**Four-wheeled in-row weeding robot**

**Who and why**
- A field-trial contractor will fit it out for one organic grower of ridge-planted root crops.
- Hand weeding between plants is the grower's largest seasonal labour cost. Chemicals are not allowed.

**Field**
- Ridges at 750 mm centres, 150 ±25 mm high, up to 250 mm wide on top and 450 mm at the base. Wheels run in the furrows.
- Dust, loose soil, a passing shower.

**Work**
- Find plants and weeds unaided. Weed gaps of 100 mm or more at 300 m/h.
- Cover a band 180 mm wide and 25 mm deep. Clear the ridge by 80 mm when not weeding.
- Soil loads at the tool's tip: 150 N drag, 170 N sideways, 235 N against entry.
- Turn on the headland. Drive between plots at 2 km/h.
- One hour's work per charge.

**Trials**
- Carry 20 kg of trial equipment.
- Staff walking behind must see what the robot sees, and take data by cable.

**Transport**
- At most 1,500 mm long, 1,150 mm wide, 1,400 mm high and 250 kg.

**Safety**
- Stop from the machine and from a distance. No single electrical fault may defeat a stop.
- A stop leaves the wheels held and the tool out of the soil.

**Volume, cost and making**
- Two machines a year.
- Aim for €20,000 in parts and shop work each, software excluded.
- We are a small special-machinery builder with machining, welding, sheet work and printing. Suppliers offer casting, moulding, forging, extrusion, coating, springs, woodwork and electronics.

**Design reasoning**

**What the ridge leaves me**

The 750 mm ridge spacing fixes the track. I choose catalogue 4.00-8 tiller wheels, 400 mm across and 100 mm wide. Their inner faces stand 325 mm from the middle, clear of a ridge base reaching 225 mm.

I allow 190 kg at first. A fuller tally of the parts comes to about 215 kg, so I use 235 kg with payload for the loads: 576 N per wheel.

At two machines a year, tooling cannot pay. The €20,000 aim therefore settles the construction: sawn sections, laser-cut and folded sheet, parts turned or milled from bar, and catalogue units. A welded frame would need a fixture and straightening. I bolt two 80 × 50 × 3 mm aluminium cross beams to slotted 40 mm rails instead, which also lets the contractor move things.

**Turning without steering**

Four steered wheels would need four more drives and pivots. Skidding needs none, if the torque is there. With 880 mm wheelbase and a grip of 0.7, each wheel needs 0.7 × 576 N × 440/578 × 0.2 m = 61 Nm. A 250 W motor with a 100:1 gearbox gives 0.8 × 100 × 0.85 = 68 Nm continuously and 120 Nm at peak. At 30 rpm it drives 2.26 km/h.

An in-line gearmotor 293 mm long would reach from the leg to the robot's middle and block the crop's path. A right-angle gearbox lets the motor stand upright in a folded 4 mm aluminium leg instead. Between opposite axle screws 344 mm stays free.

The gearbox should not carry the wheel. A turned aluminium housing holds two 6205 bearings 66 mm apart, and a keyed 42CrMo4 axle passes through them into the gearbox. For bumps I double the wheel load to 1.15 kN upward and 0.8 kN sideways at the tyre. The outer bearing then sees (1,150 × 95.5 + 800 × 200)/66 = 4.1 kN, which a 6205 (7.8 kN static) bears. The steel hub is held by a locking assembly rated at 380 Nm, so reversing cannot work a key loose there.

Skidding also bends the cross beam, at worst with all the grip acting sideways: 403 N × 545 mm + 576 N × 130 mm = 295 Nm, or about 26 MPa at its rivet-nut holes. Gussets and knee plates tie beam, leg and rail together. Slotted side rails join the legs lower down.

**Weight beside the ridge**

Two 12 V, 75 Ah batteries weigh 23 kg each. Set crosswise, their 341 mm lids would make the robot about 1,285 mm wide. Set lengthwise between the wheels, they keep it to 1,013 mm and keep the weight low. Plywood shelves on folded gussets carry them; routed plywood is cheap and takes wood screws.

**Reaching one gap**

The head must move sideways, strike and withdraw while the robot rolls. A belt would need a gearhead for the same thrust. A 12 × 10 ball screw on a 180 W servo gives 0.57 × 2π/0.01 × 0.85 = 304 N directly, with 500 N at peak. The soil's 170 N and about 40 N for wipers, bellows and rolling friction ask for 210 N; a 100 W servo's 171 N would leave the friction to its peak rating. The larger one draws about 180/(24 × 0.8) = 9 A, within its driver's 20 A.

Travel is ±80 mm. At the middle height setting, drag and entry force twist the carriage by 150 × 0.330 + 235 × 0.141 = 83 Nm. Two 15 mm rails 110 mm apart take that as a 750 N push and pull. Rails and screw bearings share one milled seat, so their heights agree. Bellows cover them, and two folded braces carry the slide plate's load into a second cross member.

For the strike, the same servo and screw would draw on their peak rating every time. With the 56 N head and against a 200 N return spring, 304 + 56 − 200 = 160 N continuous would be left against 235 N. A 32 mm air cylinder gives 480 N at 6 bar, which leaves about 335 N. Air also limits the force on a stone. The price is weight: compressor and inverter alone come to about 20 kg.

The spring pushes with 115 N raised and 200 N lowered, so it lifts the head and a kilogram of clinging soil when air is dumped. A 20 mm rail guides the head. The rod floats in its lug so that it does not fight the rail.

The cutter is a 40 mm spade turning at 1,000 rpm. Its motor and bevel gear give 1.27 × 3 × 0.9 = 3.4 Nm. The spindle runs in its own two bearings, behind a seal and a slinger. The blade is laser-cut from 450 HB wear plate, with a 24 × 3 mm neck. Taking 1,200 MPa yield and a plastic modulus of 24 × 3²/4 = 54 mm³, the neck bends at 1,200 × 54/52 = about 1,250 N. That makes it the cheap part that gives way.

Nothing follows the ground, because a wheel or skid would run on the crop. Rows of holes shift the cutter by up to 30 mm either way, in 10 mm steps.

**Seeing, power and stopping**

A crop camera with two lamps looks down 267 mm ahead of the blade. At 300 m/h that gives 3.2 s; crossing the whole band takes 0.53 s. Rubber skirts shade it and catch thrown soil. A depth camera looks forward, and satellite antennas stand on a crossbar over the cabinet.

The electronics lie in a flat cabinet of 1.5 mm welded steel with a filter fan. Drivers, computer and controller board bolt to one plate, wired from above. Split entries let leads in with their plugs on. The screen faces rearward, towards the staff.

Two contactors in series feed the drives. The stop button and the radio stop each break two channels, which hold one relay each inside a bought safety relay. Each of its two outputs runs through the contacts of both in series, and closes again only if both relays have dropped. One feeds the first contactor's coil, the brakes and the valves, the other the second coil, so one short to 24 V behind the relay can't hold both contactors. With brakes and valves on the first channel alone, a fault that held it closed would leave them to the controller board. Mirror contacts refuse a reset if one contactor has welded. Spring-applied brakes then hold the wheels, and the air is dumped.

The compressor stands over its inverter on the rear deck. Heavy battery leads are 35 mm². Printed saddles grip the leads under the frame, and those to the tool hang in loops that follow it.

**Building and reaching it**

All sheet parts are deburred before folding and coating. Frame and legs come first. The tool unit is built on the bench, lifted in from below and bolted to the frame. Each bearing housing enters its leg from outside and its gearmotor from inside, sharing four screws. Deck, shelves, cabinet, batteries and end skirts follow. The cabinet lid comes off with the antenna frame in place, and the battery lids lift off their leads.

**Check against the brief**

- Ridge and track: met for the rigid parts. The rear skirt hangs to 150 mm and the outer front strips to about 120 mm, so they brush the ridge and low leaves; if that harms the crop, they must be cut shorter.
- Finding plants and weeds: to be tested.
- Band: reach met with the cutter one step below the middle setting on a 150 mm ridge. The middle setting covers 160 + 40 = 200 mm near the surface, but the blade's point narrows that to 174 mm at 25 mm deep. One step lower keeps at least 190 mm down to that depth, with 85 mm of clearance. A tip 32 to 45 mm deep gives both 180 mm and 80 mm, so the 10 mm steps also serve other ridges and sinking tyres. At 300 m/h each crossing takes 44 mm of travel, so the 40 mm blade leaves gaps between sweeps. Full cover is missed at this speed. Question to the buyer: would about 75 m/h do? A crossing there and back then takes 22 mm, within the 190 − 160 = 30 mm that the blade cuts at the surface, but output falls to a quarter; 300 m/h needs faster slide and lift drives.
- Depth and clearance: met, 30 and 95 mm at a 150 mm ridge. At 125 or 175 mm, resetting gives at least 25 and 90 mm. Uneven ridges change the depth: one step below the middle, an 8 mm dip or a 5 mm rise uses up the margin. Question to the buyer: do rows vary more? Then the lift needs a longer stroke.
- 100 mm gaps at 300 m/h: missed for the full band, otherwise to be tested. A full stroke down and up takes 0.47 s, or 39 mm of travel. With the blade that uses 79 mm before valve delay and steering error. One full crossing makes it 79 + 44 = 123 mm, so this hangs on the same question.
- Soil loads: entry force met. Sideways met: the slide's 304 N continuous thrust covers the 170 N load and about 40 N of friction. Drag and side thrust bend the blade's neck to 227 × 52/36 = 328 MPa, reversing every turn; its life is to be tested.
- Headland turn: met at a grip of 0.7 with the wheels evenly loaded. A wheel that carries more may draw on the peak rating, and a grip of 0.98 does so at 86 Nm. The peak is 120 Nm; the motors' heating is to be tested.
- 2 km/h: met, 2.26 km/h.
- One hour: to be tested. Using 60 % of the charge allows 45 A on average, while all motors at their ratings draw 134 A. If the measured average is above 45 A, larger batteries are needed.
- 20 kg payload: to be tested; the deck has little free area, so a rack for it must still be drawn.
- Screen: in view from behind; legibility in sunlight and through the compressor's hood to be tested. Data cable: met, but it stays off the tyres only while trailing ahead, behind or to the left; a guide for headland turns isn't in the model yet.
- Size: met, 1,341 × 1,013 × 1,250 mm without the trailing cable.
- Mass: about 215 kg estimated, to be weighed.
- Stops: either channel cuts the drives, brakes and valves, even if the other sticks. A short to 24 V on the safety relay's first output still lets the drives be cut, but leaves brakes and valves to the controller board, which is no safety device. So it isn't shown that the wheels stay held and the tool out after any single fault. The board's new layout must keep that track clear of live ones, and brakes and valves need a second break, switched by the other output. Both faults, the brakes' hold and withdrawal from soil are to be tested. The stop button is on the cabinet's front; a second one must be added for staff behind.
- Dust and shower: missed for the 230 V compressor and its switch, which stand open to rain. They need a transparent, vented hood; its fixings among the leads have to be worked out, and its cooling must be tested. The rest is to be tested. Converter, screen, keyboard and mouse lie in the open too, so all four are rainproof types. Depth camera, lamps and radio stop receiver have no such rating yet; rainproof ones must be specified.
- Cost: not costed; prices and shop hours must be totalled before release. Skid turning, untooled sheet and bar work, plywood and catalogue wheels serve it.

One smaller doubt remains. The controller board's crystal tracks are longer than good practice, so its layout has to bring the crystal closer.

The model that follows lacks the compressor's hood, that layout, the second break, the rear stop button, the payload's rack, the data cable's guide, rainproof types of the three parts named above and faster drives for slide and lift. All but the drives, and the buyer's answers on speed and ridges, must come before release.

design.py (build123d, millimetres) builds the pieces and their assembly, and ends with product, the parts list, where each made piece names the folder of its shop programs. Its other words: bodies: what moves as one, the first standing still; joins: how the copies of a body hold; joints: a tree, each at 0 in the pose drawn; stops: copies that meet at the end of a range; couples: gears, screws, belts and cables; rolls: how it runs on the floor; springs: their two ends; cables: drawn only; order: each copy with the way it comes from, and how far; show: about six seconds of the product at work; along: threaded on before the wire is fixed; slings: cloth or cord fast to two bodies; carries: the load of its use; yearly: how many are made in a year; spec: the ratings, loads, sizes and flows of such a product; drives: what moves each axis; tools: tool points with their payload; unit: two parts of one bought reducer or screw. Part 1 of 5:

FILE: design.py
"""Four-wheeled in-row weeding robot. X forward, Y left, Z up from the furrow floor; millimetres."""

import math
from functools import cache

from build123d import *


X, Y, Z = Vector(1, 0, 0), Vector(0, 1, 0), Vector(0, 0, 1)
BOTH = (-1, 1)
CORNERS = ((1, -1), (1, 1), (-1, -1), (-1, 1))  # front right, front left, rear right, rear left
CLEAR = {3: 3.4, 4: 4.5, 5: 5.5, 6: 6.6, 8: 9, 10: 11, 12: 13}  # clearance holes, ISO 273
PITCH = {3: 0.5, 4: 0.7, 5: 0.8, 6: 1, 8: 1.25, 10: 1.5, 12: 1.75}
COUNTERBORE = {4: (8, 4.5), 5: (10, 5.5), 6: (11, 6.5), 8: (15, 8.5)}  # for socket cap screws: diameter, depth
RIVET_NUT = {4: 6, 5: 7, 6: 9, 8: 11, 10: 13}  # holes for flush rivet nuts
BLIND_M4, BLIND_M5, BLIND_M6 = 10, 12, 14  # thread depths
GROMMET_HOLE, CLINCH_HOLE, STANDOFF_HOLE = 7, 6.4, {3: 4.2, 5: 7.1}
SHEET, SHEET_R, THICK_SHEET, THICK_R = 3, 4, 4, 5  # aluminium brackets
LARGE_WASHER, SMALL_WASHER, SEAL_WASHER = (6.4, 18, 1.6), (4.3, 9, 0.8), (5.3, 10, 1)  # ISO 7093 M6, ISO 7089 M4 and M5
PLAIN_WASHER, WHEEL_WASHER = (6.4, 12, 1.6), (13, 24, 2.5)  # ISO 7089 M6 and M12

# Wheels
WHEELBASE, TRACK = 880, 750
TYRE_R, CARCASS_R, TYRE_W, LUGS = 200, 186, 100, 14
RIM_R, BEAD_R, RIM_W = 120, 101.5, 80
STUD_CIRCLE, RIM_BORE, DISC_T = 110, 62, 4

# Frame
DECK_Z = 570
BEAM_L, BEAM_W, BEAM_H, BEAM_WALL, BEAM_FACE = 910, 80, 50, 3, 494
BEAM_X, BEAM_Z = BEAM_FACE - BEAM_W / 2, DECK_Z - BEAM_H / 2
PROFILE, SLOT_W, SLOT_LIP, SLOT_DEPTH, CORE_D = 40, 8.5, 4.3, 12.5, 6.8  # 40 x 40 profile with 8 mm slots
RAIL_Y, RAIL_Z, RAIL_L = 280, DECK_Z - PROFILE / 2, 2 * (BEAM_FACE - BEAM_W)
SIDE_Y, CROSS_L = RAIL_Y + PROFILE / 2, 2 * RAIL_Y - PROFILE
CROSS_X, CONNECTOR = (130, -10, -290), (25, 18, 2)
CAMERA_CROSS, TOOL_CROSS, REAR_CROSS = CROSS_X
LEG_W, LEG_D, LEG_T, LEG_R, LEG_Y, LEG_DROP = 108, 90, 4, 5, 298, 65
LEG_TOP_Y = (228, 262)
GUSSET_T, GUSSET_IN, GUSSET_OUT, GUSSET_TIP, GUSSET_FOOT = 4, 240, 412, 305, 372
GUSSET_BEAM_Y, GUSSET_LEG_Y, GUSSET_LEG_Z = (325, 385), 262, (395, 460)
SIDE_RAIL_L, SIDE_RAIL_H, SIDE_RAIL_T, SIDE_RAIL_Z, SIDE_RAIL_LIP, BAY_L = 960, 100, 2, 262, 25, 760
SIDE_SLOT, SIDE_SLOT_PITCH, SIDE_SLOT_ROWS = (18, 9), 32, (34, 72)
SIDE_BOLT_X, SIDE_BOLT_Z = 22, 312
KNEE_T, KNEE_RAIL_X, KNEE_BOLT_X, KNEE_BOLT_Z = 3, (296, 390), 28, 494
SADDLE_H, SADDLE_W, SADDLE_Y, SADDLE_GROOVES, TETHER_X = 14, 20, 222, {4: -24, 7: -14, 5: 13, 10: 26}, 246  # cable size: place
SADDLE_GRIP = 0.85  # a groove's depth, as a share of its cable

# Wheel drives, measured outward from the robot's middle plane
AXLE_D, AXLE_END, AXLE_COLLAR, HUB_BACK, HUB_FACE, HUB_NOSE = 25, 188, 32, 366, 382, 392
WHEEL_BEARING, WHEEL_BEARING_AT = (25, 52, 15, 33.6), (272, 338)  # 6205: bore, outside, width, inner ring
HOUSING_PILOT, HOUSING_FLANGE, HOUSING_T, HOUSING_BODY, HOUSING_END = 62, 110, 12, 68, 363
HOUSING_CIRCLE, HOUSING_ANGLE = 88, 54
SEAL_W, WHEEL_SEAL_AT = 7, 355
HUB_D, HUB_T, HUB_BOSS, LOCK_D, LOCK_L = 140, 12, 80, 50, 20
KEY_W, KEY_H, KEY_L, KEY_DEPTH, KEY_AT = 8, 7, 50, 4, 240  # DIN 6885 A
HOLLOW_SHAFT, MOTOR_Y, MOTOR_PLUG_Z = (186, 268), 235, 250
AXLE_WASHER = (36, 4)

# Battery shelves
SHELF_L, SHELF_W, SHELF_T, SHELF_Z, SHELF_Y = 322, 200, 25, 378, 404
SHELF_GUSSET_X, SHELF_BOLT_X, SHELF_SCREW_X, SHELF_SCREW_Y = 165, 192, 142, (-28, 76)
SHELF_SADDLE_X = 88
BOX_FOOT, BOX_TOP, BOX_H, BOX_WALL = (296, 180), (310, 190), 188, 2.5
BOX_LID, BOX_LID_Z, BOX_LID_SKIRT, BOX_LID_CROWN = (334, 200), 163, 48, 104
BATTERY, POLE_X, POLE_Y, POLE_H = (260, 168, 208), 100, 50, 6  # group 24
HOLD_ROD_X, HOLD_BAR = 138, (296, 24, 4)
BOX_Z = SHELF_Z + SHELF_T
BATTERY_TOP = BOX_Z + BOX_WALL + BATTERY[2]

# Skirts
SKIRT_T, SKIRT_HEAD, SKIRT_W, MIDDLE_SKIRT_W, SKIRT_GAP = 2, 50, 216, 180, 2
SKIRT_SCREW_Y, SKIRT_SCREW_Z, CLAMP_H = (-225, -175, -50, 50, 175, 225), 550, 36
SKIRT_FALL = ((16, 60), 325, (24, 120), 35)  # bends (angle, radius) and flats; the soft pleats are left out
MIDDLE_SKIRT_FALL = ((20, 60), 220, (40, 200), 40)
REAR_SKIRT = (472, 420)
SIDE_SKIRT_H, SIDE_SKIRT_X, SIDE_STRIP_H = 228, (-330, -110, 110, 330), 20

# Cabinet and valve box
CASE_T, CASE_LID_H, CASE_LIP, CASE_POST, LID_PLAY, LID_RISE = 1.5, 17, 22, 11, 1, 5  # the lid laps over the case; its top lies LID_RISE above the lips
GASKET_W, GASKET_T, PLATE_GASKET_T, PLATE_GASKET_GAP = 16, 5, 1.5, 1.2  # foam squeezed to 3.5, rubber to 1.2
CABINET, CABINET_AT = (520, 480, 207), Vector(220, 0, 600)
CABINET_FRONT, CABINET_REAR = CABINET_AT.X + CABINET[0] / 2, CABINET_AT.X - CABINET[0] / 2
CABINET_SIDE, LID_TOP = CABINET[1] / 2, CABINET_AT.Z + CABINET[2] + LID_RISE
BEARER, BEARER_WALL, BEARER_X, BEARER_Y, SLEEVE_D = 30, 3, (TOOL_CROSS, 450), 180, 10
ISOLATOR_AT, ISOLATOR_PLATE, ISOLATOR_HOLES, ISOLATOR_BODY = Vector(24, -CABINET_SIDE, 694), 98, 72, 60
FUSE_AT, FUSE_HOLES = Vector(30, CASE_T - CABINET_SIDE, 770), (88, 18)
BUTTON_Y, BUTTON_Z, BUTTON_HOLE = {"Start button": -45, "Stop button": 0, "Reset button": 45}, 688, 22.3  # IEC 60947-5-1
ENTRY, ENTRY_PITCH, ENTRY_SCREWS, ENTRY_SLOT = (166, 46, 12), 15, 150, (130, 26)  # the slot passes the leads' plugs
VENT_X, VENT_Z, VENT, VENT_WINDOW, VENT_SCREWS, FAN_DEPTH = {"Filter fan": 385, "Exit filter": 60}, 705, (116, 18), 92, 104, 40  # in the left wall
CHARGING_AT = Vector(160, CABINET_SIDE, 740)
PLATE, PLATE_T, PLATE_X, PLATE_Z, PLATE_POSTS = (434, 364), 6, 221, 608, (410, 340)
BOARD, BOARD_T, BOARD_AT, BOARD_HOLES, BOARD_HOLE = (150, 84), 1.6, Vector(173, -42, PLATE_Z + 12), (140, 74), 3.2
PLUG_H = 7
BOARD_PLUGS = {"supply": (-58, 33), "coil 1": (-42, 33), "coil 2": (-28, 33), "precharge": (-14, 33), "brakes": (0, 33), "lamps": (14, 33), "valves": (35, 33), "fan": (56, 33),
               "stop": (-54, -33), "start": (-37, -33), "reset": (-26, -33), "mirror": (-15, -33), "home": (-1, -33), "reed": (17, -33), "bus": (54, -33)}
UNITS = {  # length, width, height, rows of terminals (a stud's thread, or 0 for a socket), places (x, y, turn)
    "Contactor": (62, 50, 56, [(8, 8), (0, 0)], [(75, -136, 90), (145, -136, 90)]),
    "Precharge relay": (52, 36, 30, [(0,) * 3], [(200, -136, 90)]),
    "Fuse block": (204, 76, 30, [(8, 8, 8, 6, 6, 6, 0, 0, 0), (8, 8, 6, 6, 6, 0, 0)], [(52, 40, 90)]),  # the plus row and the minus row
    "Wheel driver": (124, 86, 35, [(6, 6, 0, 0, 0, 0, 0)], [(176, 137, 0), (330, 137, 0)]),
    "Servo driver": (76, 56, 35, [(0,) * 4], [(146, 46, 0)]),
    "Cutter driver": (94, 56, 35, [(6, 6, 0, 0, 0)], [(259, 46, 0)]),
    "Logic converter": (56, 50, 25, [(0,) * 2], [(365, 46, 0)]),
    "Satellite receiver": (62, 50, 25, [(0,) * 4], [(296, -42, 0)]),
    "Router": (62, 56, 25, [(0,) * 4], [(388, -42, 0)]),
    "Computer": (170, 84, 55, [(0,) * 9], [(322, -136, 0)]),
    "Safety relay": (100, 23, 114, [(0,) * 3], [(421, 100, 90)]),
}
UNIT_EAR, TERMINAL = 12, {0: (15, 8), 6: (22, 18), 8: (28, 20)}  # pitch and height of a socket, and of a stud between barriers
VALVE_BOX, VALVE_BOX_X = (356, 320, 123), -276
FOOT_Y, FOOT_PITCH, BAR_W = 146, 80, 22
GLAND_PLATE, GLAND_PLATE_AT, GLAND_SCREWS, GLAND_WINDOW = (182, 70), (71, 53), (164, 52), (138, 44)
AIR_UNIT_AT, VALVE_AT, AIR_SCREWS = (60, -60), (-30, 60), 40  # in the valve box

# Rear deck
DECK_X, DECK_W, DECK_SCREW_X, DECK_BEAM_X, DECK_BEAM_Y = (-442, -34), 592, (-380, -220, -70), -430, 175
DECK_TOP = DECK_Z + SHEET
EARTH_AT = Vector(-100, -150, DECK_Z)
STAND_X, STAND, STAND_FOOT, STAND_SCREWS = -188, (160, 400, 162), 34, (-20, 56)
INVERTER, INVERTER_SCREWS = (150, 310, 95), (110, 330)
TANK_R, TANK_Z, TANK_ENDS, TANK_DOME, TANK_FEET = 75, 100, (-230, 130), 62, (84, 240)
CONVERTER, CONVERTER_AT, GUARD_T = (104, 108, 156), Vector(-410, -392, DECK_Z + THICK_SHEET), 1.5
TRAY, TRAY_SCREW_X, TRAY_SCREW_Y, CONVERTER_SCREWS = (-490, -356, 116), -478, 40, (30, 70)
GUARD_HOLE, GUARD_PITCH, GUARD_GRID, GUARD_SCREW_Z = 6, 11, (8, 13), (25, 125)
FILM_T, FILM_X, FILM_Y = 0.5, (-520, -348), (-461, -330)

# Antenna frame and monitor
POST, POST_WALL, POST_Z, POST_SCREW_Y, POST_SCREW_Z = (40, 30), 3, (650, 1068), 226, (665, 750, 768)
FRAME_X, FRAME_Y = CABINET_FRONT + THICK_SHEET, CABINET_SIDE + THICK_SHEET  # inside the posts, clear of the lid
CROSSBAR, CENTRE_POST, CENTRE_POST_L, CENTRE_POST_T, CENTRE_POST_BRIM, CENTRE_POST_BOLTS = (40, 25), (30, 100), 340, 2, 18, 120
ANTENNA_X, STUB_Y, PUCK_Y, ANTENNA_THREAD, ANTENNA_STUD, ANTENNA_JACK = 464, 197, 99, 10, 12, (6.3, 35)
DEPTH_CAMERA_Z, BRACKET_SCREWS, FORK_AT, FORK_SCREWS = 946, ((-14, 30), (14, 30)), (-20, 877), ((-10, 0), (10, 0))
FORK_L, FORK_H, FORK_GAP, FORK_ARM = 88, 30, 40, 8
MONITOR, MONITOR_AT, VESA = (570, 328), Vector(296, 0, LID_TOP), 75
MONITOR_LIFT, MONITOR_PLATE = 110, ((84, 162), 120)
MONITOR_SCREWS = ((105, 0), (135, 0), (-36, -197), (-36, 197))  # tapped into the stand

# Tool slide: distances "out" run rearward from the rails' seat, which is milled into the slide plate
PLATE_10, PLATE_12, PLATE_15, SEAT_DEPTH = 10, 12, 15, 2
SLIDE_BACK = PLATE_12 - SEAT_DEPTH
SLIDE_X = TOOL_CROSS - PROFILE / 2 - SLIDE_BACK
SLIDE_END, SLIDE_Z, SLIDE_BOLT_Y = 172, (360, 568), (-150, -100, 100, 150)
RAILS = {15: (15, 4, 10), 20: (17.5, 5, 9)}  # HGR, by width: height, screw, height of the screw's seat
RUNNERS = {15: ((61, 34, 28), (26, 26), 5), 20: ((77.5, 44, 30), (36, 32), 6)}  # HGH: size, holes, thread depth
GUIDE, GUIDE_SPAN, GUIDE_L, GUIDE_PITCH, RUNNER_Y = 15, 110, 300, 60, 33
SCREW_Z, SCREW_OUT, SCREW_LEAD, SCREW_SPAN, SLIDE_TRAVEL = 450, 20, 10, 110, 80
SCREW_BEARING, PILLOW, PILLOW_BOLTS = (10, 26, 8, 15.1), (60, 36, 20), 44  # 6000
NUT_L, NUT_FLANGE, NUT_SINK, NUT_D, NUT_FLOAT, NUT_HOLES, NUT_BLOCK_BOLTS, NUT_BLOCK_BOLT_Y = 40, 8, 4.5, 24, 0.2, 32, 42, -12
SERVO, SERVO_PILOT, SERVO_CIRCLE, END_PLATE_T, END_PLATE_BOLTS = (57, 110), 38.1, 66.7, 6, 80
COUPLING, COUPLING_Y, COUPLING_SCREWS, SHAFT_D, SHAFT_FLAT = (25, 30), 136, (8, 21), 8, 3.5
HOME_Z, HOME_L = 372, 50
BRACE_Y, BRACE_BOLT_Y, BRACE_BOLT_Z = 168, 146, (380, 440, 500)
RUNNER_H = RUNNERS[GUIDE][0][2]
CARRIAGE_OUT, CARRIAGE_W, CARRIAGE_Z = RUNNER_H + PLATE_10, 124, (266, 562)
BELLOWS_H, BELLOWS_FOLD, BELLOWS_FOLDS, BELLOWS_GAP = 176, 12, 9, 0.5

# Tool lift
LIFT_GUIDE, LIFT_RAIL_L, LIFT_RAIL_Z, LIFT_RUNNER_Z, STROKE = 20, 290, 415, (441, 519), 125
LIFT_OUT = CARRIAGE_OUT + PLATE_15 - SEAT_DEPTH
HEAD_OUT, HEAD_W, HEAD_Z = LIFT_OUT + RUNNERS[LIFT_GUIDE][0][2], 72, (364, 546)
LIFT_X, LIFT_Y = SLIDE_X - HEAD_OUT - PLATE_12 / 2, 62  # the cylinder stands on the left, the spring on the right, both in the head plate's plane
HEIGHT_STEP, HEIGHT_STEPS = 10, 3  # the cutter can be bolted on so many steps higher or lower, to suit the ridge
END_BLOCK_T, END_BLOCK_HALF, END_BLOCK_BOLT_Y = 20, 24, (32, 54)
CYLINDER, CYLINDER_BORE, CYLINDER_HOLES, CYLINDER_CAP, PISTON_ROD_D, ROD_OUT = (47, 169), 32, 32.5, 14, 12, 7  # ISO 21287
LUG_W, LUG_BOLT_Y, SHOULDER_D, ROD_FLOAT, PISTON_WASHER = 22, {-1: (-15, 18), 1: (-28, 28)}, 10, (1, 0.2), (8.4, 24, 2)
SPRING_FREE, SPRING_D, SPRING_WIRE, SPRING_COILS, SPRING_GUIDE_D = 430, 41.2, 3.2, 29, 32  # 115 N raised and 200 N lowered, under a head of 56 N

# Cutter, measured up from the underside of its housing
SPINDLE_Z, SPINDLE_HOUSING, SPINDLE_OFFSET, HOUSING_BOLT_Y, HOUSING_BOLT_Z = 382, (80, HEAD_W, 80), 48, 28, (20, 60)
SPINDLE_X = LIFT_X - PLATE_12 / 2 - SPINDLE_OFFSET
SPINDLE_BEARINGS = {"Lower": ((17, 40, 12, 24.4), 3), "Upper": ((17, 35, 10, 22.8), 64)}  # 6203 and 6003, and where each starts
SPINDLE_NOSE, SPINDLE_COLLAR, SPINDLE_JOURNAL, SPINDLE_END, SPINDLE_WASHER = 25, 22, 14, -85, (22, 4)
SPINDLE_KEY, SPINDLE_KEY_DEPTH, SPINDLE_KEY_AT = (5, 5, 25), 3, 110  # DIN 6885 A
SEAL_CAP, SEAL_CAP_CIRCLE, SPINDLE_SEAL_D, SPINDLE_SEAL_AT, SLINGER, SLINGER_AT = (60, 6, 43, 19), 51, 35, -10, (36, 6), -17
CUTTER_GEAR, CUTTER_MOTOR, CUTTER_HOLES = (64, 62), (60, 110), 50
# The blade's tip runs from 245 down to 120: 95 over a ridge of 150, and 30 deep in it
BLADE_D, BLADE_L, BLADE_T, BLADE_POINT, BLADE_FLANK, BLADE_BEVEL = 40, 52, 3, 14, 18, 35
BLADE_NECK, BLADE_TANG, BLADE_HOLES = (24, 6), 28, (7, 21)
CROP_CAMERA_X, LAMP_Y, CAMERA_PLATE, CAMERA_BOLT_Y = 86, 110, (50, 150, 256), 60


# Features that many pieces share

def at(point, up=Z, x=None):
    return Location(Plane(point, x_dir=x, z_dir=up))


def grid(dx, dy, z=0):
    return [Vector(i * dx / 2, j * dy / 2, z) for i in BOTH for j in BOTH]


def circle(d, angles, z=0):
    return [Vector(d / 2, 0, z).rotate(Axis.Z, a) for a in angles]


def block(x, y, z, r=0, along=Axis.Z, mode=Mode.ADD):
    """A box between the limits x, y and z, with its edges along one axis rounded."""
    box = Solid.make_box(x[1] - x[0], y[1] - y[0], z[1] - z[0], Plane((x[0], y[0], z[0])))
    add(box.fillet(r, box.edges().filter_by(along)) if r else box, mode=mode)


def span(size, middle=0):
    return middle - size / 2, middle + size / 2


def pins(points, way, d, length, mode=Mode.ADD):
    add([Solid.make_cylinder(d / 2, length, Plane(p, z_dir=way)) for p in points], mode=mode)


def holes(points, way, d, depth):
    pins(points, way, d, depth, Mode.SUBTRACT)


def tapped_holes(points, way, d, depth):
    """Blind threads, drilled three pitches deeper."""
    core, deep = round(d - PITCH[d] + 0.001, 1), depth + 3 * PITCH[d]
    holes(points, way, d, depth)
    holes(points, way, core, deep)
    add([Solid.make_cone(core / 2, 0, 0.3 * core, Plane(Vector(p) + way * deep, z_dir=way)) for p in points], mode=Mode.SUBTRACT)


def counterbored_holes(points, way, d, depth, sunk=0):
    """For socket cap screws; sunk takes the heads deeper."""
    holes(points, way, CLEAR[d], depth)
    holes(points, way, COUNTERBORE[d][0], COUNTERBORE[d][1] + sunk)


def slab(corners, thickness, plane=Plane.XY, r=0, mode=Mode.ADD):
    with BuildSketch(plane) as outline:
        Polygon(*corners, align=None)
        if r:
            fillet(outline.vertices(), r)
    extrude(outline.sketch, thickness, dir=plane.z_dir, mode=mode)


def slots(plane, points, size, depth, turn=0):
    with BuildSketch(plane) as outline:
        with Locations(*points):
            SlotOverall(*size, rotation=turn)
    extrude(outline.sketch, depth, dir=plane.z_dir, mode=Mode.SUBTRACT)


def turned(profile, plane=Plane.XY, mode=Mode.ADD):
    """A profile of (radius, height) revolved about the plane's normal."""
    with BuildSketch(Plane(plane.origin, x_dir=plane.x_dir, z_dir=-plane.y_dir)) as half:
        Polygon(*profile, align=None)
    revolve(half.sketch, Axis(plane.origin, plane.z_dir), mode=mode)


def tapered(*levels, mode=Mode.ADD):
    """A ruled loft through rounded rectangles (z, length, width, radius[, x, y])."""
    faces = []
    for z, length, width, r, *middle in levels:
        with BuildSketch(Plane((*(middle or (0, 0)), z))) as level:
            RectangleRounded(length, width, r)
        faces.append(level.sketch.face())
    loft(faces, ruled=True, mode=mode)


def flange(start, end, out, up, t, *steps):
    """Sheet that leaves the edge start-end of its upper face along out. A step is a flat length, or a bend (angle toward up, inside radius)."""
    start, end, here, way = Vector(start), Vector(end), Vector(), X
    with BuildSketch(Plane(start, x_dir=out, z_dir=out.cross(up))) as section:
        with BuildLine():
            Line(here, here - Y * t)
            for step in steps:
                normal = Z.cross(way)
                if isinstance(step, tuple):
                    angle, r = step
                    centre = here + normal * (r if angle > 0 else -r - t)
                    for p in (here - normal * t, here):
                        ThreePointArc(*(centre + (p - centre).rotate(Axis.Z, angle * f) for f in (0, 0.5, 1)))
                    here, way = centre + (here - centre).rotate(Axis.Z, angle), way.rotate(Axis.Z, angle)
                else:
                    for p in (here - normal * t, here):
                        Line(p, p + way * step)
                    here += way * step
            Line(here, here - Z.cross(way) * t)
        make_face()
    extrude(section.sketch, (end - start).length, dir=(end - start).normalized())


def hexagon(flats, z, height, mode=Mode.ADD):
    slab([(p.X, p.Y) for p in circle(flats / math.cos(math.pi / 6), range(0, 360, 60))], height, Plane.XY.offset(z), mode=mode)


def tube(width, height, wall, length, r=0):
    """A rectangular tube along Y, about its middle."""
    block(span(width), span(length), span(height), r, Axis.Y)
    block(span(width - 2 * wall), span(length), span(height - 2 * wall), mode=Mode.SUBTRACT)


def bent_tube(points, d, r):
    with BuildLine() as path:
        FilletPolyline(*points, radius=r)
    with BuildSketch(Plane(path.line @ 0, z_dir=path.line % 0)) as section:
        Circle(d / 2)
    sweep(section.sketch, path.line)


# Standard parts

HEADS = {"ISO4762": {3: (5.5, 3, 2.5), 4: (7, 4, 3), 5: (8.5, 5, 4), 6: (10, 6, 5), 8: (13, 8, 6), 10: (16, 10, 8)},
         "ISO7380": {3: (5.7, 1.65, 2), 4: (7.6, 2.2, 2.5), 5: (9.5, 2.75, 3), 6: (10.5, 3.3, 4), 8: (14, 4.4, 5)}}
HEXAGONS = {5: (8, 3.5, 4.7, 6.2), 6: (10, 4, 5.2, 7), 8: (13, 5.3, 6.8, 9.2), 12: (18, 7.5, 10.8, 14.4)}  # flats, head, nut, lock nut
PAN_HEADS = {4.2: (8, 3.5), 5.5: (11, 4)}  # of tapping screws: diameter, height


@cache
def make_fastener(name):
    kind, size = name.split()
    d, length = (float(n) for n in (size.lstrip("M") + "x0").split("x")[:2])
    with BuildPart() as part:
        if kind in ("ISO4762", "ISO7380", "ISO4017", "ISO4026", "ROD"):
            turned([(0, -length), (d / 2 - 0.5, -length), (d / 2, 0.5 - length), (d / 2, 0), (0, 0)])
        if kind in HEADS:
            head, height, key = HEADS[kind][d]
            crown = [(head / 2, 0.9 * height), (0.45 * head, height)] if kind == "ISO4762" else [(head / 2, 0.15 * height), (0.41 * head, 0.6 * height), (0.22 * head, height)]
            turned([(0, 0), (head / 2, 0), *crown, (0, height)])
            hexagon(key, 0.45 * height, height, Mode.SUBTRACT)
        elif kind == "ISO4017":
            hexagon(HEXAGONS[d][0], 0, HEXAGONS[d][1])
        elif kind == "ISO4026":
            hexagon(d / 2, -0.4 * length, length, Mode.SUBTRACT)
        elif kind in ("ISO4032", "ISO7040"):
            flats, _, height, locked = HEXAGONS[d]
            hexagon(flats, 0, height)
            if kind == "ISO7040":
                turned([(0, height), (0.47 * flats, height), (0.4 * flats, locked), (0, locked)])
            holes([(0, 0, 0)], Z, d, locked)
        elif kind == "TAPPING":
            head, height = PAN_HEADS[d]
            turned([(0, -length), (0.4, -length), (d / 2, 0.8 * d - length), (d / 2, 0), (head / 2, 0), (head / 2, height - 1.5), (head / 2 - 1.4, height), (0, height)])
        elif kind == "CLINCH":
            turned([(d / 2, -0.9), (CLINCH_HOLE / 2, -0.9), (CLINCH_HOLE / 2, 0), (4.35, 0), (4.35, 2), (d / 2, 2)])
        elif kind == "STUD":
            turned([(0, 0), (d / 2, 0), (d / 2, length - 0.6), (d / 2 - 0.6, length), (0, length)])
        elif kind == "STANDOFF":
            add(make_ring(d, STANDOFF_HOLE[d], length))
    return part.part


@cache
def make_ring(bore, outside, width, edge=0):
    with BuildPart() as part:
        with BuildSketch():
            Circle(outside / 2)
            Circle(bore / 2, mode=Mode.SUBTRACT)
        extrude(amount=width)
        if edge:
            chamfer(part.edges().filter_by(GeomType.CIRCLE), edge)
    return part.part


def make_inner_ring(bearing):
    return make_ring(bearing[0], bearing[3], bearing[2])


@cache
def make_outer_ring(bearing):
    _, outside, width, inner = bearing
    bore, shield, rim = inner / 2 + 0.05, outside / 2 - (outside - inner) / 4, outside / 2
    with BuildPart() as part:
        turned([(bore, 0.3), (shield, 0.3), (shield, 0), (rim, 0), (rim, width), (shield, width), (shield, width - 0.3), (bore, width - 0.3)])
    return part.part


@cache
def make_seal(shaft, outside):
    """Double-lip shaft seal, DIN 3760 AS."""
    lip, rim = shaft / 2, outside / 2
    with BuildPart() as part:
        turned([(rim, 0), (rim, SEAL_W), (lip, SEAL_W), (lip, 6), (lip + 1.2, 4.5), (lip, 2), (lip + 1, 0.5), (lip + 2.5, 0.5), (lip + 2.5, 5), (rim - 2, 5), (rim - 2, 0)])
    return part.part


@cache
def make_slot_nut():
    with BuildPart() as part:
        block(span(22), span(13), (-SLOT_LIP - 6, -SLOT_LIP))
        block(span(22), span(SLOT_W - 0.5), (-SLOT_LIP, 2 - SLOT_LIP))
        holes([(0, 0, 0)], -Z, 6, SLOT_DEPTH)
    return part.part


def make_rivet_nut(d):
    return make_ring(d, RIVET_NUT[d], d + 6)


@cache
def make_connector_plate():
    """It lies in the rail's slot, under the head of the cross member's screw."""
    with BuildPart() as part:
        block(span(CONNECTOR[0]), span(CONNECTOR[1]), (0, CONNECTOR[2]), 2)
        holes([(0, 0, 0)], Z, 8.4, CONNECTOR[2])
    return part.part


@cache
def make_lug(bolt, barrel, t):
    """A ring terminal; its barrel points along -x."""
    with BuildPart() as part:
        pins([(0, 0, 0)], Z, 2 * bolt, t)
        block((-bolt - 3, 0), span(0.6 * barrel), (0, t))
        pins([lug_end(bolt, barrel)], X, barrel, 2 * bolt)
        holes([(0, 0, 0)], Z, bolt + 0.4, t)
    return part.part


def lug_end(bolt, barrel):
    return Vector(-3 * bolt - 2, 0, barrel / 2)


# Frame

def profile_outline():
    """Corners of the slotted profile."""
    half, lip, floor = PROFILE / 2, PROFILE / 2 - SLOT_LIP, PROFILE / 2 - SLOT_DEPTH
    side = [(half - 1.5, half), (SLOT_W / 2, half), (SLOT_W / 2, lip), (10, lip), (10, 11.8), (5.7, floor)]
    face = [Vector(p) for p in side] + [Vector(-x, y) for x, y in reversed(side)]
    return [(round(q.X, 2), round(q.Y, 2)) for a in range(0, 360, 90) for q in (p.rotate(Axis.Z, a) for p in face)]


PROFILE_VOIDS = [((0, 0), CORE_D), *(((p.X, p.Y), 4.4) for p in grid(30.4, 30.4))]
PROFILE_THREAD, RAIL_HOLE = 25, 8.4


def slotted_profile(length):
    with BuildSketch(Plane.XY.offset(-length / 2)) as section:
        Polygon(*profile_outline(), align=None)
        for centre, d in PROFILE_VOIDS:
            with Locations(centre):
                Circle(d / 2, mode=Mode.SUBTRACT)
    extrude(section.sketch, length, dir=Z)
    for end in BOTH:
        holes([Z * end * length / 2], Z * -end, 8, PROFILE_THREAD)


@cache
def make_upper_rail():
    with BuildPart() as part:
        slotted_profile(RAIL_L)
        holes([(-PROFILE / 2, 0, x) for x in CROSS_X], X, RAIL_HOLE, PROFILE)
    return part.part


@cache
def make_cross_member():
    with BuildPart() as part:
        slotted_profile(CROSS_L)
    return part.part


def cross_beam():
    tube(BEAM_W, BEAM_H, BEAM_WALL, BEAM_L, BEAM_WALL)
    face, rail_z = BEAM_W / 2, RAIL_Z - BEAM_Z
    holes([(-face, s * RAIL_Y, rail_z) for s in BOTH], X, CLEAR[8], BEAM_WALL)
    holes([(face, s * RAIL_Y, rail_z) for s in BOTH], -X, 15, BEAM_WALL)  # way in for the rail's screw
    holes([(face, s * y, 0) for s in BOTH for y in GUSSET_BEAM_Y], -X, RIVET_NUT[8], BEAM_W)
    holes([(WHEELBASE / 2 - BEAM_X, s * y, -BEAM_H / 2) for s in BOTH for y in LEG_TOP_Y], Z, RIVET_NUT[8], BEAM_WALL)
    holes([(face, y, SKIRT_SCREW_Z - BEAM_Z) for y in SKIRT_SCREW_Y], -X, RIVET_NUT[5], BEAM_WALL)


@cache
def make_front_beam():
    with BuildPart() as part:
        cross_beam()
        holes([(BEARER_X[1] - BEAM_X, s * BEARER_Y, BEAM_H / 2) for s in BOTH], -Z, RIVET_NUT[6], BEAM_WALL)
    return part.part


@cache
def make_rear_beam():
    with BuildPart() as part:
        cross_beam()
        holes([(-TRAY_SCREW_X - BEAM_X, s * TRAY_SCREW_Y - CONVERTER_AT.Y, BEAM_H / 2) for s in BOTH], -Z, RIVET_NUT[6], BEAM_WALL)
        holes([(-DECK_BEAM_X - BEAM_X, s * DECK_BEAM_Y, BEAM_H / 2) for s in BOTH], -Z, RIVET_NUT[6], BEAM_WALL)
    return part.part


@cache
def make_beam_plug():
    with BuildPart() as part:
        block(span(BEAM_W), span(BEAM_H), (0, 3), BEAM_WALL)
        block(span(BEAM_W - 2 * BEAM_WALL + 0.08), span(BEAM_H - 2 * BEAM_WALL + 0.08), (-12, 0), 1)
        block(span(BEAM_W - 10), span(BEAM_H - 10), (-12, 0), mode=Mode.SUBTRACT)
    return part.part


HOUSING_HOLES = circle(HOUSING_CIRCLE, (HOUSING_ANGLE, 180 - HOUSING_ANGLE, 180 + HOUSING_ANGLE, -HOUSING_ANGLE))
SIDE_BOLTS, KNEE_BOLTS = ([Vector(s * x, z - TYRE_R, 0) for s in BOTH] for x, z in ((SIDE_BOLT_X, SIDE_BOLT_Z), (KNEE_BOLT_X, KNEE_BOLT_Z)))


@cache
def make_leg():
    """A channel about the axle: z outward from its web, y up."""
    turn, top = LEG_T + LEG_R, DECK_Z - BEAM_H - TYRE_R
    half, high = LEG_W / 2 - turn, top - turn
    with BuildPart() as part:
        block((-half, half), (-LEG_DROP, high), (-LEG_T, 0))
        for s in BOTH:
            flange((s * half, -LEG_DROP, -LEG_T), (s * half, high - 2, -LEG_T), X * s, -Z, LEG_T, (90, LEG_R), LEG_D - turn)
        flange((2 - half, high, -LEG_T), (half - 2, high, -LEG_T), Y, -Z, LEG_T, (90, LEG_R), LEG_D - turn)
        holes([(0, 0, 0)], -Z, HOUSING_PILOT + 0.4, LEG_T)
        holes(HOUSING_HOLES + SIDE_BOLTS + KNEE_BOLTS, -Z, CLEAR[8], LEG_T)
        holes([(0, top, y - LEG_Y) for y in LEG_TOP_Y], -Y, CLEAR[8], LEG_T)
        holes([(-LEG_W / 2, z - TYRE_R, GUSSET_LEG_Y - LEG_Y) for z in GUSSET_LEG_Z], X, CLEAR[8], LEG_W)
    return part.part


@cache
def make_corner_gusset():
    """About its inner lower corner, x outward and y up."""
    wide, high = GUSSET_OUT - GUSSET_IN, DECK_Z - 2 - GUSSET_FOOT
    bolts = [(y, BEAM_Z) for y in GUSSET_BEAM_Y] + [(GUSSET_LEG_Y, z) for z in GUSSET_LEG_Z]
    with BuildPart() as part:
        slab([(0, 0), (GUSSET_TIP - GUSSET_IN, 0), (wide, high - BEAM_H + 4), (wide, high), (0, high)], GUSSET_T, Plane.XY.offset(-GUSSET_T / 2), 4)
        holes([(y - GUSSET_IN, z - GUSSET_FOOT, GUSSET_T / 2) for y, z in bolts], -Z, CLEAR[8], GUSSET_T)
    return part.part


@cache
def make_knee_plate():
    """Ties rail, leg and beam against the frame's twist. About the axle, on the rail's outer face: x toward the beam, y up, z outward."""
    t, axle = KNEE_T, WHEELBASE / 2
    tip, beam, heel = KNEE_RAIL_X[0] - 16 - axle, RAIL_L / 2 - axle, KNEE_BOLT_X + 16
    top, rail, under, low = (z - TYRE_R for z in (DECK_Z - 2, RAIL_Z - 18, DECK_Z - BEAM_H - 2, KNEE_BOLT_Z - 16))
    with BuildPart() as part:
        slab([(tip, top), (tip, rail), (-heel, low), (heel, low), (heel, under), (beam - 2 * t, under), (beam - 2 * t, top)], t)
        flange((beam - 2 * t, under + 2 * t, t), (beam - 2 * t, top, t), X, Z, t, (90, t), GUSSET_BEAM_Y[1] + 15 - SIDE_Y - 2 * t)
        holes([(x - axle, RAIL_Z - TYRE_R, 0) for x in KNEE_RAIL_X], Z, CLEAR[6], t)
        holes(KNEE_BOLTS, Z, CLEAR[8], t)
        holes([(beam, BEAM_Z - TYRE_R, y - SIDE_Y) for y in GUSSET_BEAM_Y], -X, CLEAR[8], t)
    return part.part


@cache
def make_mirrored_knee_plate():
    with BuildPart() as part:
        add(make_knee_plate())
        mirror(about=Plane.YZ, mode=Mode.REPLACE)
    return part.part


@cache
def make_knee_shim():
    with BuildPart() as part:
        strip(2 * KNEE_BOLT_X + 24, 28, SIDE_RAIL_T, [p.X for p in KNEE_BOLTS], CLEAR[8])
    return part.part


@cache
def make_cable_saddle():
    """About its screw, on the profile's face. Each groove is shallower than its cable, and squeezes it against the profile."""
    with BuildPart() as part:
        block((SADDLE_GROOVES[4] - 7, SADDLE_GROOVES[10] + 10), span(SADDLE_W), (0, SADDLE_H), 3)
        for d, x in SADDLE_GROOVES.items():
            middle = (SADDLE_GRIP - 0.5) * d
            block(span(d, x), span(SADDLE_W), (0, middle), mode=Mode.SUBTRACT)
            holes([(x, -SADDLE_W / 2, middle)], Y, d, SADDLE_W)
        holes([(0, 0, 0)], Z, CLEAR[6], SADDLE_H)
    return part.part


@cache
def make_side_rail():
    """About the middle of its lower edge, y up and z outward."""
    t, high = SIDE_RAIL_T, SIDE_RAIL_H - 2 * SIDE_RAIL_T
    bolts = [(s * SHELF_BOLT_X, SIDE_SLOT_ROWS[1]) for s in BOTH]
    pattern = [(k * SIDE_SLOT_PITCH, y) for k in range(-11, 12) for y in SIDE_SLOT_ROWS]
    with BuildPart() as part:
        block(span(SIDE_RAIL_L), (0, high), (-t, 0), 5)
        flange((-BAY_L / 2, high, -t), (BAY_L / 2, high, -t), Y, -Z, t, (90, t), SIDE_RAIL_LIP - 2 * t)
        slots(Plane.XY.offset(-t), [p for p in pattern if p not in bolts], SIDE_SLOT, t, 90)
        holes(bolts, -Z, CLEAR[6], t)
        holes([(s * WHEELBASE / 2 + k * SIDE_BOLT_X, SIDE_BOLT_Z - SIDE_RAIL_Z) for s in BOTH for k in BOTH], -Z, CLEAR[8], t)
        holes([(x, SIDE_STRIP_H / 2) for x in SIDE_SKIRT_X], -Z, CLEAR[5], t)
    return part.part


# Wheel drives

@cache
def make_bearing_housing():
    """About the face that lies on the leg. Bearing seats 52 N7."""
    inner, outer = (z - LEG_Y for z in WHEEL_BEARING_AT)
    seat, end = WHEEL_BEARING[1] / 2 - 0.01, HOUSING_END - LEG_Y
    pilot, rim, body, land = HOUSING_PILOT / 2 - 0.02, HOUSING_FLANGE / 2, HOUSING_BODY / 2, seat - 3.5
    with BuildPart() as part:
        turned([(seat + 1, inner), (pilot - 1, inner), (pilot, inner + 1), (pilot, 0), (rim - 1, 0), (rim, 1), (rim, HOUSING_T - 1), (rim - 1, HOUSING_T),
                (body, HOUSING_T), (body, end - 1), (body - 1, end), (seat + 1, end), (seat, end - 1), (seat, outer), (land, outer),
                (land, inner + WHEEL_BEARING[2]), (seat, inner + WHEEL_BEARING[2]), (seat, inner + 1)])
        holes(HOUSING_HOLES, Z, CLEAR[8], HOUSING_T)
    return part.part


AXLE_THREAD, AXLE_SEAT = 24, AXLE_D + 0.01


@cache
def make_axle():
    """About its inner end. Bearing seats 25 k6, the ends h7."""
    slip, seat, collar = AXLE_D / 2 - 0.01, AXLE_SEAT / 2, AXLE_COLLAR / 2
    start, shoulder, back, end = (z - AXLE_END for z in (WHEEL_BEARING_AT[0], WHEEL_BEARING_AT[1] + WHEEL_BEARING[2], HUB_BACK, HUB_NOSE))
    with BuildPart() as part:
        turned([(0, 0), (slip - 1, 0), (slip, 1), (slip, start - 1), (seat, start), (seat, shoulder), (collar - 1, shoulder), (collar, shoulder + 1.5),
                (collar, back), (slip, back), (slip, end - 1), (slip - 1, end), (0, end)])
        tapped_holes([(0, 0, 0)], Z, 10, AXLE_THREAD)
        slots(Plane((0, AXLE_D / 2 - KEY_DEPTH, KEY_AT - AXLE_END), x_dir=Z, z_dir=Y), [(0, 0)], (KEY_L, KEY_W), KEY_H)
    return part.part


@cache
def make_key(width, height, length):
    with BuildPart() as part:
        with BuildSketch():
            SlotOverall(length, width)
        extrude(amount=height)
    return part.part


def make_bearing_spacer():
    return make_ring(AXLE_D + 0.2, AXLE_COLLAR, WHEEL_BEARING_AT[1] - WHEEL_BEARING_AT[0] - WHEEL_BEARING[2], 0.4)


def make_drive_spacer():
    """Faced to suit at assembly, so that the gearbox's bearings carry no thrust."""
    return make_ring(AXLE_D + 0.2, AXLE_COLLAR, WHEEL_BEARING_AT[0] - HOLLOW_SHAFT[1], 0.4)


def make_axle_washer():
    return make_ring(CLEAR[10], *AXLE_WASHER, 0.4)


STUDS = circle(STUD_CIRCLE, range(0, 360, 90))


@cache
def make_hub():
    """About its back face. Its nose centres the rim; the short bore centres it on the axle. Steel, to bear the locking assembly's pressure."""
    back, face, nose = (z - HUB_BACK for z in (HUB_FACE - HUB_T, HUB_FACE, HUB_NOSE))
    bore, lock, pilot, rim = AXLE_D / 2 + 0.01, LOCK_D / 2, RIM_BORE / 2 - 0.1, HUB_D / 2
    with BuildPart() as part:
        turned([(bore + 0.5, 0), (HUB_BOSS / 2, 0), (HUB_BOSS / 2 + 2, back), (rim - 1, back), (rim, back + 1), (rim, face - 1), (rim - 1, face), (pilot, face), (pilot, nose - 1), (pilot - 1, nose),
                (lock + 0.5, nose), (lock, nose - 0.5), (lock, nose - LOCK_L), (bore, nose - LOCK_L), (bore, 0.5)])
        holes(STUDS, Z, 12, face)
    return part.part


@cache
def make_locking_assembly():
    """As tightened: its screws wedge the taper rings between axle and hub."""
    screws = circle((AXLE_D + LOCK_D) / 2, range(0, 360, 45), LOCK_L)
    with BuildPart() as part:
        add(make_ring(AXLE_D - 0.11, LOCK_D + 0.09, LOCK_L))
        pins(screws, Z, 10, 6)
        holes([p + Z * 6 for p in screws], -Z, 5.5, 4)
    return part.part


MOTOR_PLUG = Vector(0, MOTOR_PLUG_Z, MOTOR_Y - LEG_Y + LEG_T - 50)


@cache
def make_gearmotor():
    """About the face that lies in the leg: right-angle gearbox, planetary stage, motor, brake and encoder."""
    back, axis = HOLLOW_SHAFT[0] + 2 - LEG_Y + LEG_T, MOTOR_Y - LEG_Y + LEG_T
    with BuildPart() as part:
        block(span(86), span(92), (back, 0), 8)
        turned([(0, 46), (36, 46), (40, 50), (40, 108), (37, 108), (37, 112), (40, 112), (40, 226), (36, 230), (36, 268), (28, 272), (28, 290), (25, 293), (0, 293)],
               Plane((0, 0, axis), z_dir=Y))
        pins([MOTOR_PLUG], Z, 18, 20)
        holes([(0, 0, 0)], -Z, HOUSING_PILOT + 0.02, LEG_Y - LEG_T - HOLLOW_SHAFT[1] - 1)
        holes([(0, 0, 0)], -Z, 35.1, -back)
        holes(HOUSING_HOLES, -Z, 8, 18)
    return part.part


@cache
def make_hollow_shaft():
    length = HOLLOW_SHAFT[1] - HOLLOW_SHAFT[0]
    with BuildPart() as part:
        add(make_ring(AXLE_D, 35, length))
        block(span(KEY_W + 0.02), (0, AXLE_D / 2 + 3.3), (0, length), mode=Mode.SUBTRACT)
    return part.part


@cache
def make_tyre():
    """A hollow carcass with two staggered rows of chevron lugs."""
    half, bead = TYRE_W / 2, RIM_W / 2
    with BuildPart() as lug:
        with BuildSketch(Plane.XZ):
            with BuildLine():
                flank = [(math.sqrt(TYRE_R ** 2 - (half - 1) ** 2), half - 1), (152, half - 1), (152, half - 6), (172, half - 12)]
                Polyline(*((r, -z) for r, z in flank), (CARCASS_R - 4, 0), *reversed(flank))
                ThreePointArc(flank[0], (TYRE_R, 0), (flank[0][0], 1 - half))
            make_face()
        revolve(axis=Axis.Z)
        with BuildSketch(Plane.XZ.offset(-150)):
            Polygon((27, -21), (47, 0), (5, 43), (2, 68), (-37, 68), (-31, 31), align=None)
        extrude(amount=-54, taper=9, mode=Mode.INTERSECT)
    other = lug.part.mirror(Plane.XY).rotate(Axis.Z, 180 / LUGS)
    with BuildPart() as part:
        with BuildSketch(Plane.XZ):
            with BuildLine():
                for s in BOTH:
                    Polyline((RIM_R + 0.5, s * bead), (BEAD_R, s * bead), (BEAD_R, s * (bead - 9)), (RIM_R, s * (bead - 9)))
                    ThreePointArc((RIM_R + 0.5, s * bead), (150, s * half), (179, s * 42))
                    ThreePointArc((RIM_R, s * (bead - 9)), (148, s * (half - 9)), (169, s * 35))
                ThreePointArc((179, -42), (CARCASS_R, 0), (179, 42))
                ThreePointArc((169, -35), (CARCASS_R - 9, 0), (169, 35))
            make_face()
            with Locations((CARCASS_R, 0), (179, -42), (179, 42)):
                Rectangle(1.4, 1.4)  # the mould's seams
        revolve(axis=Axis.Z)
        add([row.rotate(Axis.Z, k * 360 / LUGS) for k in range(LUGS) for row in (lug.part, other)])
    return part.part


WELL_R, VALVE_HOLE, VALVE_ANGLE, VALVE_LEAN = 88, 8, 40, 52
ON_VALVE_SEAT = Rot(0, 0, VALVE_ANGLE) * Pos(WELL_R + 4.5, 0, 21) * Rot(0, -VALVE_LEAN, 0)


@cache
def make_rim():
    bead, disc, t = RIM_W / 2, HUB_FACE - TRACK / 2, 2.5
    outside = [(WELL_R + t, 16), (BEAD_R - 3, 22), (BEAD_R, 25), (BEAD_R, bead), (RIM_R - 3, bead), (RIM_R, bead + 3), (RIM_R, bead + 7)]
    inside = [(RIM_R - t, bead + 7), (RIM_R - t, bead + 4), (RIM_R - 4, bead + t), (BEAD_R + 1, bead + t), (BEAD_R - t, bead - 1), (BEAD_R - t, 26), (BEAD_R - 5, 24), (WELL_R, 17.5)]
    with BuildPart() as part:
        turned(outside + inside + [(r, -z) for r, z in reversed(outside + inside)])
        turned([(RIM_BORE / 2, disc), (72, disc), (80, disc - 5), (WELL_R + 1, disc - 5), (WELL_R + 1, disc - 1), (81, disc - 1), (73, disc + DISC_T),
                (40, disc + DISC_T), (38, disc + DISC_T + 2), (RIM_BORE / 2, disc + DISC_T + 2)])
        holes(STUDS, Z, CLEAR[12], bead)
        holes([(ON_VALVE_SEAT * Pos(0, 0, -6)).position], ON_VALVE_SEAT.z_axis.direction, VALVE_HOLE, 12)
    return part.part


@cache
def make_tyre_valve():
    neck = VALVE_HOLE / 2 + 0.04
    with BuildPart() as part:
        turned([(0, -7), (neck + 1, -7), (neck + 1, -5), (neck, -5), (neck, 8), (3.5, 22), (4.5, 22), (4.5, 32), (0, 33)])
    return part.part


# Batteries

@cache
def make_shelf_gusset():
    """About the corner of the shelf's underside and the frame's side; y outward."""
    t, turn = SHEET, SHEET + SHEET_R
    reach, top, bolts = SHELF_Y + SHELF_W / 2 - SIDE_Y, RAIL_Z + 12 - SHELF_Z, (SIDE_RAIL_Z + SIDE_SLOT_ROWS[1] - SHELF_Z, RAIL_Z - SHELF_Z)
    with BuildPart() as part:
        slab([(turn, -60), (24, -60), (54, SHEET_R), (reach, SHEET_R), (reach, SHELF_T + 2), (100, SHELF_T + 2), (42, top), (turn, top)], t, Plane.YZ)
        for low, high in ((-60, -20), (top - 98, top)):
            flange((t, turn, low), (t, turn, high), -Y, X, t, (90, SHEET_R), 42)
        flange((0, 60, SHEET_R), (0, reach, SHEET_R), -Z, -X, t, (90, SHEET_R), 38)
        holes([(SHELF_BOLT_X - SHELF_GUSSET_X, 0, z) for z in (*bolts, bolts[1] - 34, bolts[1] - 68)], Y, CLEAR[6], t)
        holes([(SHELF_SCREW_X - SHELF_GUSSET_X, SHELF_Y - SIDE_Y + y, 0) for y in SHELF_SCREW_Y], -Z, CLEAR[4], t)
        holes([(HOLD_ROD_X - SHELF_GUSSET_X, SHELF_Y - SIDE_Y, 0)], -Z, CLEAR[6], t)
    return part.part


@cache
def make_mirrored_shelf_gusset():
    with BuildPart() as part:
        add(make_shelf_gusset())
        mirror(about=Plane.XZ, mode=Mode.REPLACE)
    return part.part


HOLD_RODS = [Vector(s * HOLD_ROD_X, 0, 0) for s in BOTH]
SHELF_SCREWS, SHELF_PILOT = [Vector(s * SHELF_SCREW_X, y, 0) for s in BOTH for y in SHELF_SCREW_Y], (3, 20)
SHELF_SADDLE_AT, SHELF_SADDLE_PILOT = Vector(SHELF_SADDLE_X, SHELF_SCREW_Y[1], 0), (4, 20)


@cache
def make_shelf():
    with BuildPart() as part:
        block(span(SHELF_L), span(SHELF_W), (0, SHELF_T), 4)
        holes(HOLD_RODS, Z, CLEAR[6], SHELF_T)
        holes(SHELF_SCREWS, Z, *SHELF_PILOT)
        holes([SHELF_SADDLE_AT], Z, *SHELF_SADDLE_PILOT)
    return part.part

@cache
def make_battery_box():
    inside = [(z, length - 2 * BOX_WALL, width - 2 * BOX_WALL, 3.5) for z, (length, width) in ((BOX_WALL, BOX_FOOT), (BOX_H, BOX_TOP))]
    with BuildPart() as part:
        tapered((0, *BOX_FOOT, 6), (BOX_H, *BOX_TOP, 6))
        block(span(BOX_LID[0] - 5.6), span(120), (BOX_H - 14, BOX_H - 8), 4)  # carrying ledges
        tapered(*inside, mode=Mode.SUBTRACT)
        for s in BOTH:  # ribs that locate the battery
            for k in BOTH:
                block(span(3, k * 80), sorted((s * (BATTERY[1] / 2 + 0.1), s * (BOX_FOOT[1] / 2 - 1))), (1, 40))
                block(sorted((s * (BATTERY[0] / 2 + 0.1), s * (BOX_FOOT[0] / 2 - 0.8))), span(3, k * 50), (1, 40))
        holes(HOLD_RODS, Z, CLEAR[6], BOX_WALL)
    return part.part


LID_NOTCH = (18, 70)


@cache
def make_battery_lid():
    """About its lower edge: a beaded skirt, a hipped crown with a raised middle, two cross ribs and a hood at each end."""
    (length, width), skirt, crown, seat, bead = BOX_LID, BOX_LID_SKIRT, BOX_LID_CROWN, BOX_H - BOX_LID_Z, (0, 3)
    with BuildPart() as part:
        tapered((0, length, width - 4, 14), (skirt, length - 3, width - 6, 13))
        block(span(length + 3), span(width - 1), bead, 15)
        tapered((skirt - 1, length - 26, width - 14, 6), (crown - 16, length - 90, width - 64, 6))
        tapered((skirt - 1, 104, width - 8, 4), (crown - 14, 88, width - 50, 5))
        for s in BOTH:
            tapered((0, 62, width + 2, 8, s * 108, 0), (skirt, 60, width, 8, s * 108, 0), (crown, 46, width - 62, 6, s * 104, 0))
            block(span(65, s * 108), span(width + 5), bead, 9)
        tapered((0, length + 4, 136, 8), (skirt, length + 2, 134, 8), (crown - 8, length - 62, 112, 6))
        block(span(length + 7), span(139), bead, 9)
        block(span(132), span(width), (crown - 14, crown), mode=Mode.SUBTRACT)
        tapered((0, length - 5, width - 8, 4), (seat, length - 5, width - 9, 4), mode=Mode.SUBTRACT)
        tapered((seat, BOX_TOP[0] - 5, BOX_TOP[1] - 5, 4), (skirt - 2, length - 32, width - 19, 4), (crown - 19, length - 94, width - 68, 4), mode=Mode.SUBTRACT)
        tapered((skirt - 8, length - 14, 60, 4), (skirt - 2, length - 14, 60, 4), (crown - 19, length - 58, 60, 4), mode=Mode.SUBTRACT)
        # The leads' notches are open below, so the lid lifts off bolted leads; they also vent the battery
        slots(Plane.YZ.offset(-length), [(s * POLE_Y, 0) for s in BOTH], (2 * LID_NOTCH[1], LID_NOTCH[0]), length, 90)
    return part.part


POLES, BATTERY_LUG = [Vector(-POLE_X, s * POLE_Y, BATTERY[2] + POLE_H) for s in BOTH], (8, 14, 2)  # plus, minus


@cache
def make_battery():
    length, width, height = BATTERY
    with BuildPart() as part:
        block(span(length), span(width), (0, height), 5)
        pins(POLES, -Z, 18, POLE_H)
        holes(POLES, -Z, 8, 12)  # M8 poles
    return part.part


@cache
def make_terminal_fuse():
    """A lug with the fuse's body round its barrel."""
    end = lug_end(*BATTERY_LUG[:2])
    with BuildPart() as part:
        add(make_lug(*BATTERY_LUG))
        block((end.X, -10), span(20), span(16, end.Z), 2, Axis.X)
    return part.part


@cache
def make_hold_down_bar():
    with BuildPart() as part:
        block(span(HOLD_BAR[0]), span(HOLD_BAR[1]), (0, HOLD_BAR[2]), 4)
        holes(HOLD_RODS, Z, CLEAR[6], HOLD_BAR[2])
    return part.part


# Skirts

def hanging_strip(width, fall, screws):
    flange((SKIRT_T, -width / 2, 0), (SKIRT_T, width / 2, 0), -Z, X, SKIRT_T, SKIRT_HEAD, *fall)
    holes([(0, y, SKIRT_SCREW_Z - DECK_Z) for y in screws], X, CLEAR[5], SKIRT_T)


SKIRT_Y = (MIDDLE_SKIRT_W + SKIRT_W) / 2 + SKIRT_GAP


@cache
def make_outer_skirt():
    with BuildPart() as part:
        hanging_strip(SKIRT_W, SKIRT_FALL, [y - SKIRT_Y for y in SKIRT_SCREW_Y[-2:]])
    return part.part


@cache
def make_middle_skirt():
    with BuildPart() as part:
        hanging_strip(MIDDLE_SKIRT_W, MIDDLE_SKIRT_FALL, SKIRT_SCREW_Y[2:4])
    return part.part


@cache
def make_rear_skirt():
    with BuildPart() as part:
        hanging_strip(REAR_SKIRT[0], (REAR_SKIRT[1] - SKIRT_HEAD,), SKIRT_SCREW_Y)
    return part.part


def strip(length, height, t, screws, d):
    block(span(length), span(height), (0, t), 3)
    holes([(x, 0, 0) for x in screws], Z, d, t)


@cache
def make_skirt_batten():
    """Fills the step between the gussets at the front, and clamps the skirt at the rear."""
    with BuildPart() as part:
        strip(REAR_SKIRT[0], CLAMP_H, GUSSET_T, SKIRT_SCREW_Y, CLEAR[5])
    return part.part


@cache
def make_skirt_clamp():
    with BuildPart() as part:
        strip(2 * SKIRT_Y + SKIRT_W, CLAMP_H, SHEET, SKIRT_SCREW_Y, CLEAR[5])
    return part.part


@cache
def make_side_skirt():
    with BuildPart() as part:
        block(span(BAY_L), (SIDE_STRIP_H / 2 - SIDE_SKIRT_H, SIDE_STRIP_H / 2), (0, SKIRT_T), 5)
        holes([(x, 0, 0) for x in SIDE_SKIRT_X], Z, CLEAR[5], SKIRT_T)
    return part.part


@cache
def make_side_strip():
    with BuildPart() as part:
        strip(BAY_L - 60, SIDE_STRIP_H, SHEET, SIDE_SKIRT_X, CLEAR[5])
    return part.part


# Cabinet and valve box

def lid_posts(size, z=0):
    """Six along the sides, then one at the -x and one at the +x end"""
    x, y = size[0] / 2, size[1] / 2
    return [Vector(k * (x - 60), s * (y - CASE_POST), z) for k in (-1, 0, 1) for s in BOTH] + [Vector(s * (x - CASE_POST), 0, z) for s in BOTH]


def case_body(size):
    """A folded channel with lips turned in, about the middle of its floor."""
    t, turn = CASE_T, 2 * CASE_T
    x, y, height = size[0] / 2, size[1] / 2 - turn, size[2]
    block((-x, x), (-y, y), (0, t))
    for s in BOTH:
        flange((-x, s * y, t), (x, s * y, t), Y * s, Z, t, (90, t), height - 2 * turn, (90, t), CASE_LIP - turn)
    holes(lid_posts(size, height)[:6], -Z, STANDOFF_HOLE[5], t)


def case_end(size, s):
    """The wall that is welded into one end of that channel. The seam also fills the bend reliefs; its bead is left out"""
    t, turn = CASE_T, 2 * CASE_T
    x, height, lip = s * size[0] / 2, size[2], size[1] / 2 - CASE_LIP - 0.5
    wall = span(t, x - s * t / 2)
    block(wall, span(size[1] - turn), (t, height - t), t, Axis.X)
    block(wall, span(2 * lip + turn), (height - turn - t, height), mode=Mode.SUBTRACT)
    block(wall, span(2 * lip), (height / 2, height - turn))
    flange((x - s * t, -lip, height - turn), (x - s * t, lip, height - turn), Z, X * -s, t, (90, t), CASE_LIP - turn)
    holes([lid_posts(size, height)[6 + (s > 0)]], -Z, STANDOFF_HOLE[5], t)


def case_lid(size):
    """About the middle of its top face. Its open corners lie outside the gasket."""
    t, turn = CASE_T, 2 * CASE_T
    x, y = (length / 2 + LID_PLAY - t for length in size[:2])
    block((-x, x), (-y, y), (-t, 0))
    for s in BOTH:
        flange((-x + 0.5, s * y, -t), (x - 0.5, s * y, -t), Y * s, -Z, t, (90, t), CASE_LID_H - turn)
        flange((s * x, -y + 0.5, -t), (s * x, y - 0.5, -t), X * s, -Z, t, (90, t), CASE_LID_H - turn)
    holes(lid_posts(size), -Z, CLEAR[5], t)


@cache
def make_gasket(size):
    """At its free thickness, about its middle. The standoffs in it set the squeeze."""
    length, width = (side - 2 * CASE_POST for side in size[:2])
    with BuildPart() as part:
        with BuildSketch(Plane.XY.offset(-GASKET_T / 2)):
            RectangleRounded(length + GASKET_W, width + GASKET_W, 2)
            RectangleRounded(length - GASKET_W, width - GASKET_W, 2, mode=Mode.SUBTRACT)
        extrude(amount=GASKET_T)
        holes(lid_posts(size, -GASKET_T), Z, STANDOFF_HOLE[5], 2 * GASKET_T)
    return part.part


def make_cabinet_gasket():
    return make_gasket(CABINET)


def make_valve_box_gasket():
    return make_gasket(VALVE_BOX)


def entry_cutout(plane, depth, screw):
    """The slot and screw holes under a cable entry plate."""
    slots(plane.offset(-depth), [(0, 0)], ENTRY_SLOT, depth)
    holes([plane.origin + plane.x_dir * s * ENTRY_SCREWS / 2 for s in BOTH], -plane.z_dir, screw, depth)


SIDE_ENTRY = Plane((205, -CABINET_SIDE, 664), x_dir=X, z_dir=-Y)
REAR_ENTRY = Plane((CABINET_REAR, 2, 705), x_dir=Y, z_dir=-X)
FLOOR_ENTRIES = [Plane((270, s * 205, CABINET_AT.Z), x_dir=X, z_dir=-Z) for s in BOTH]
VALVE_ENTRY = Plane((VALVE_BOX_X - VALVE_BOX[2] / 2, 0, DECK_TOP + THICK_SHEET), x_dir=Y, z_dir=-Z)
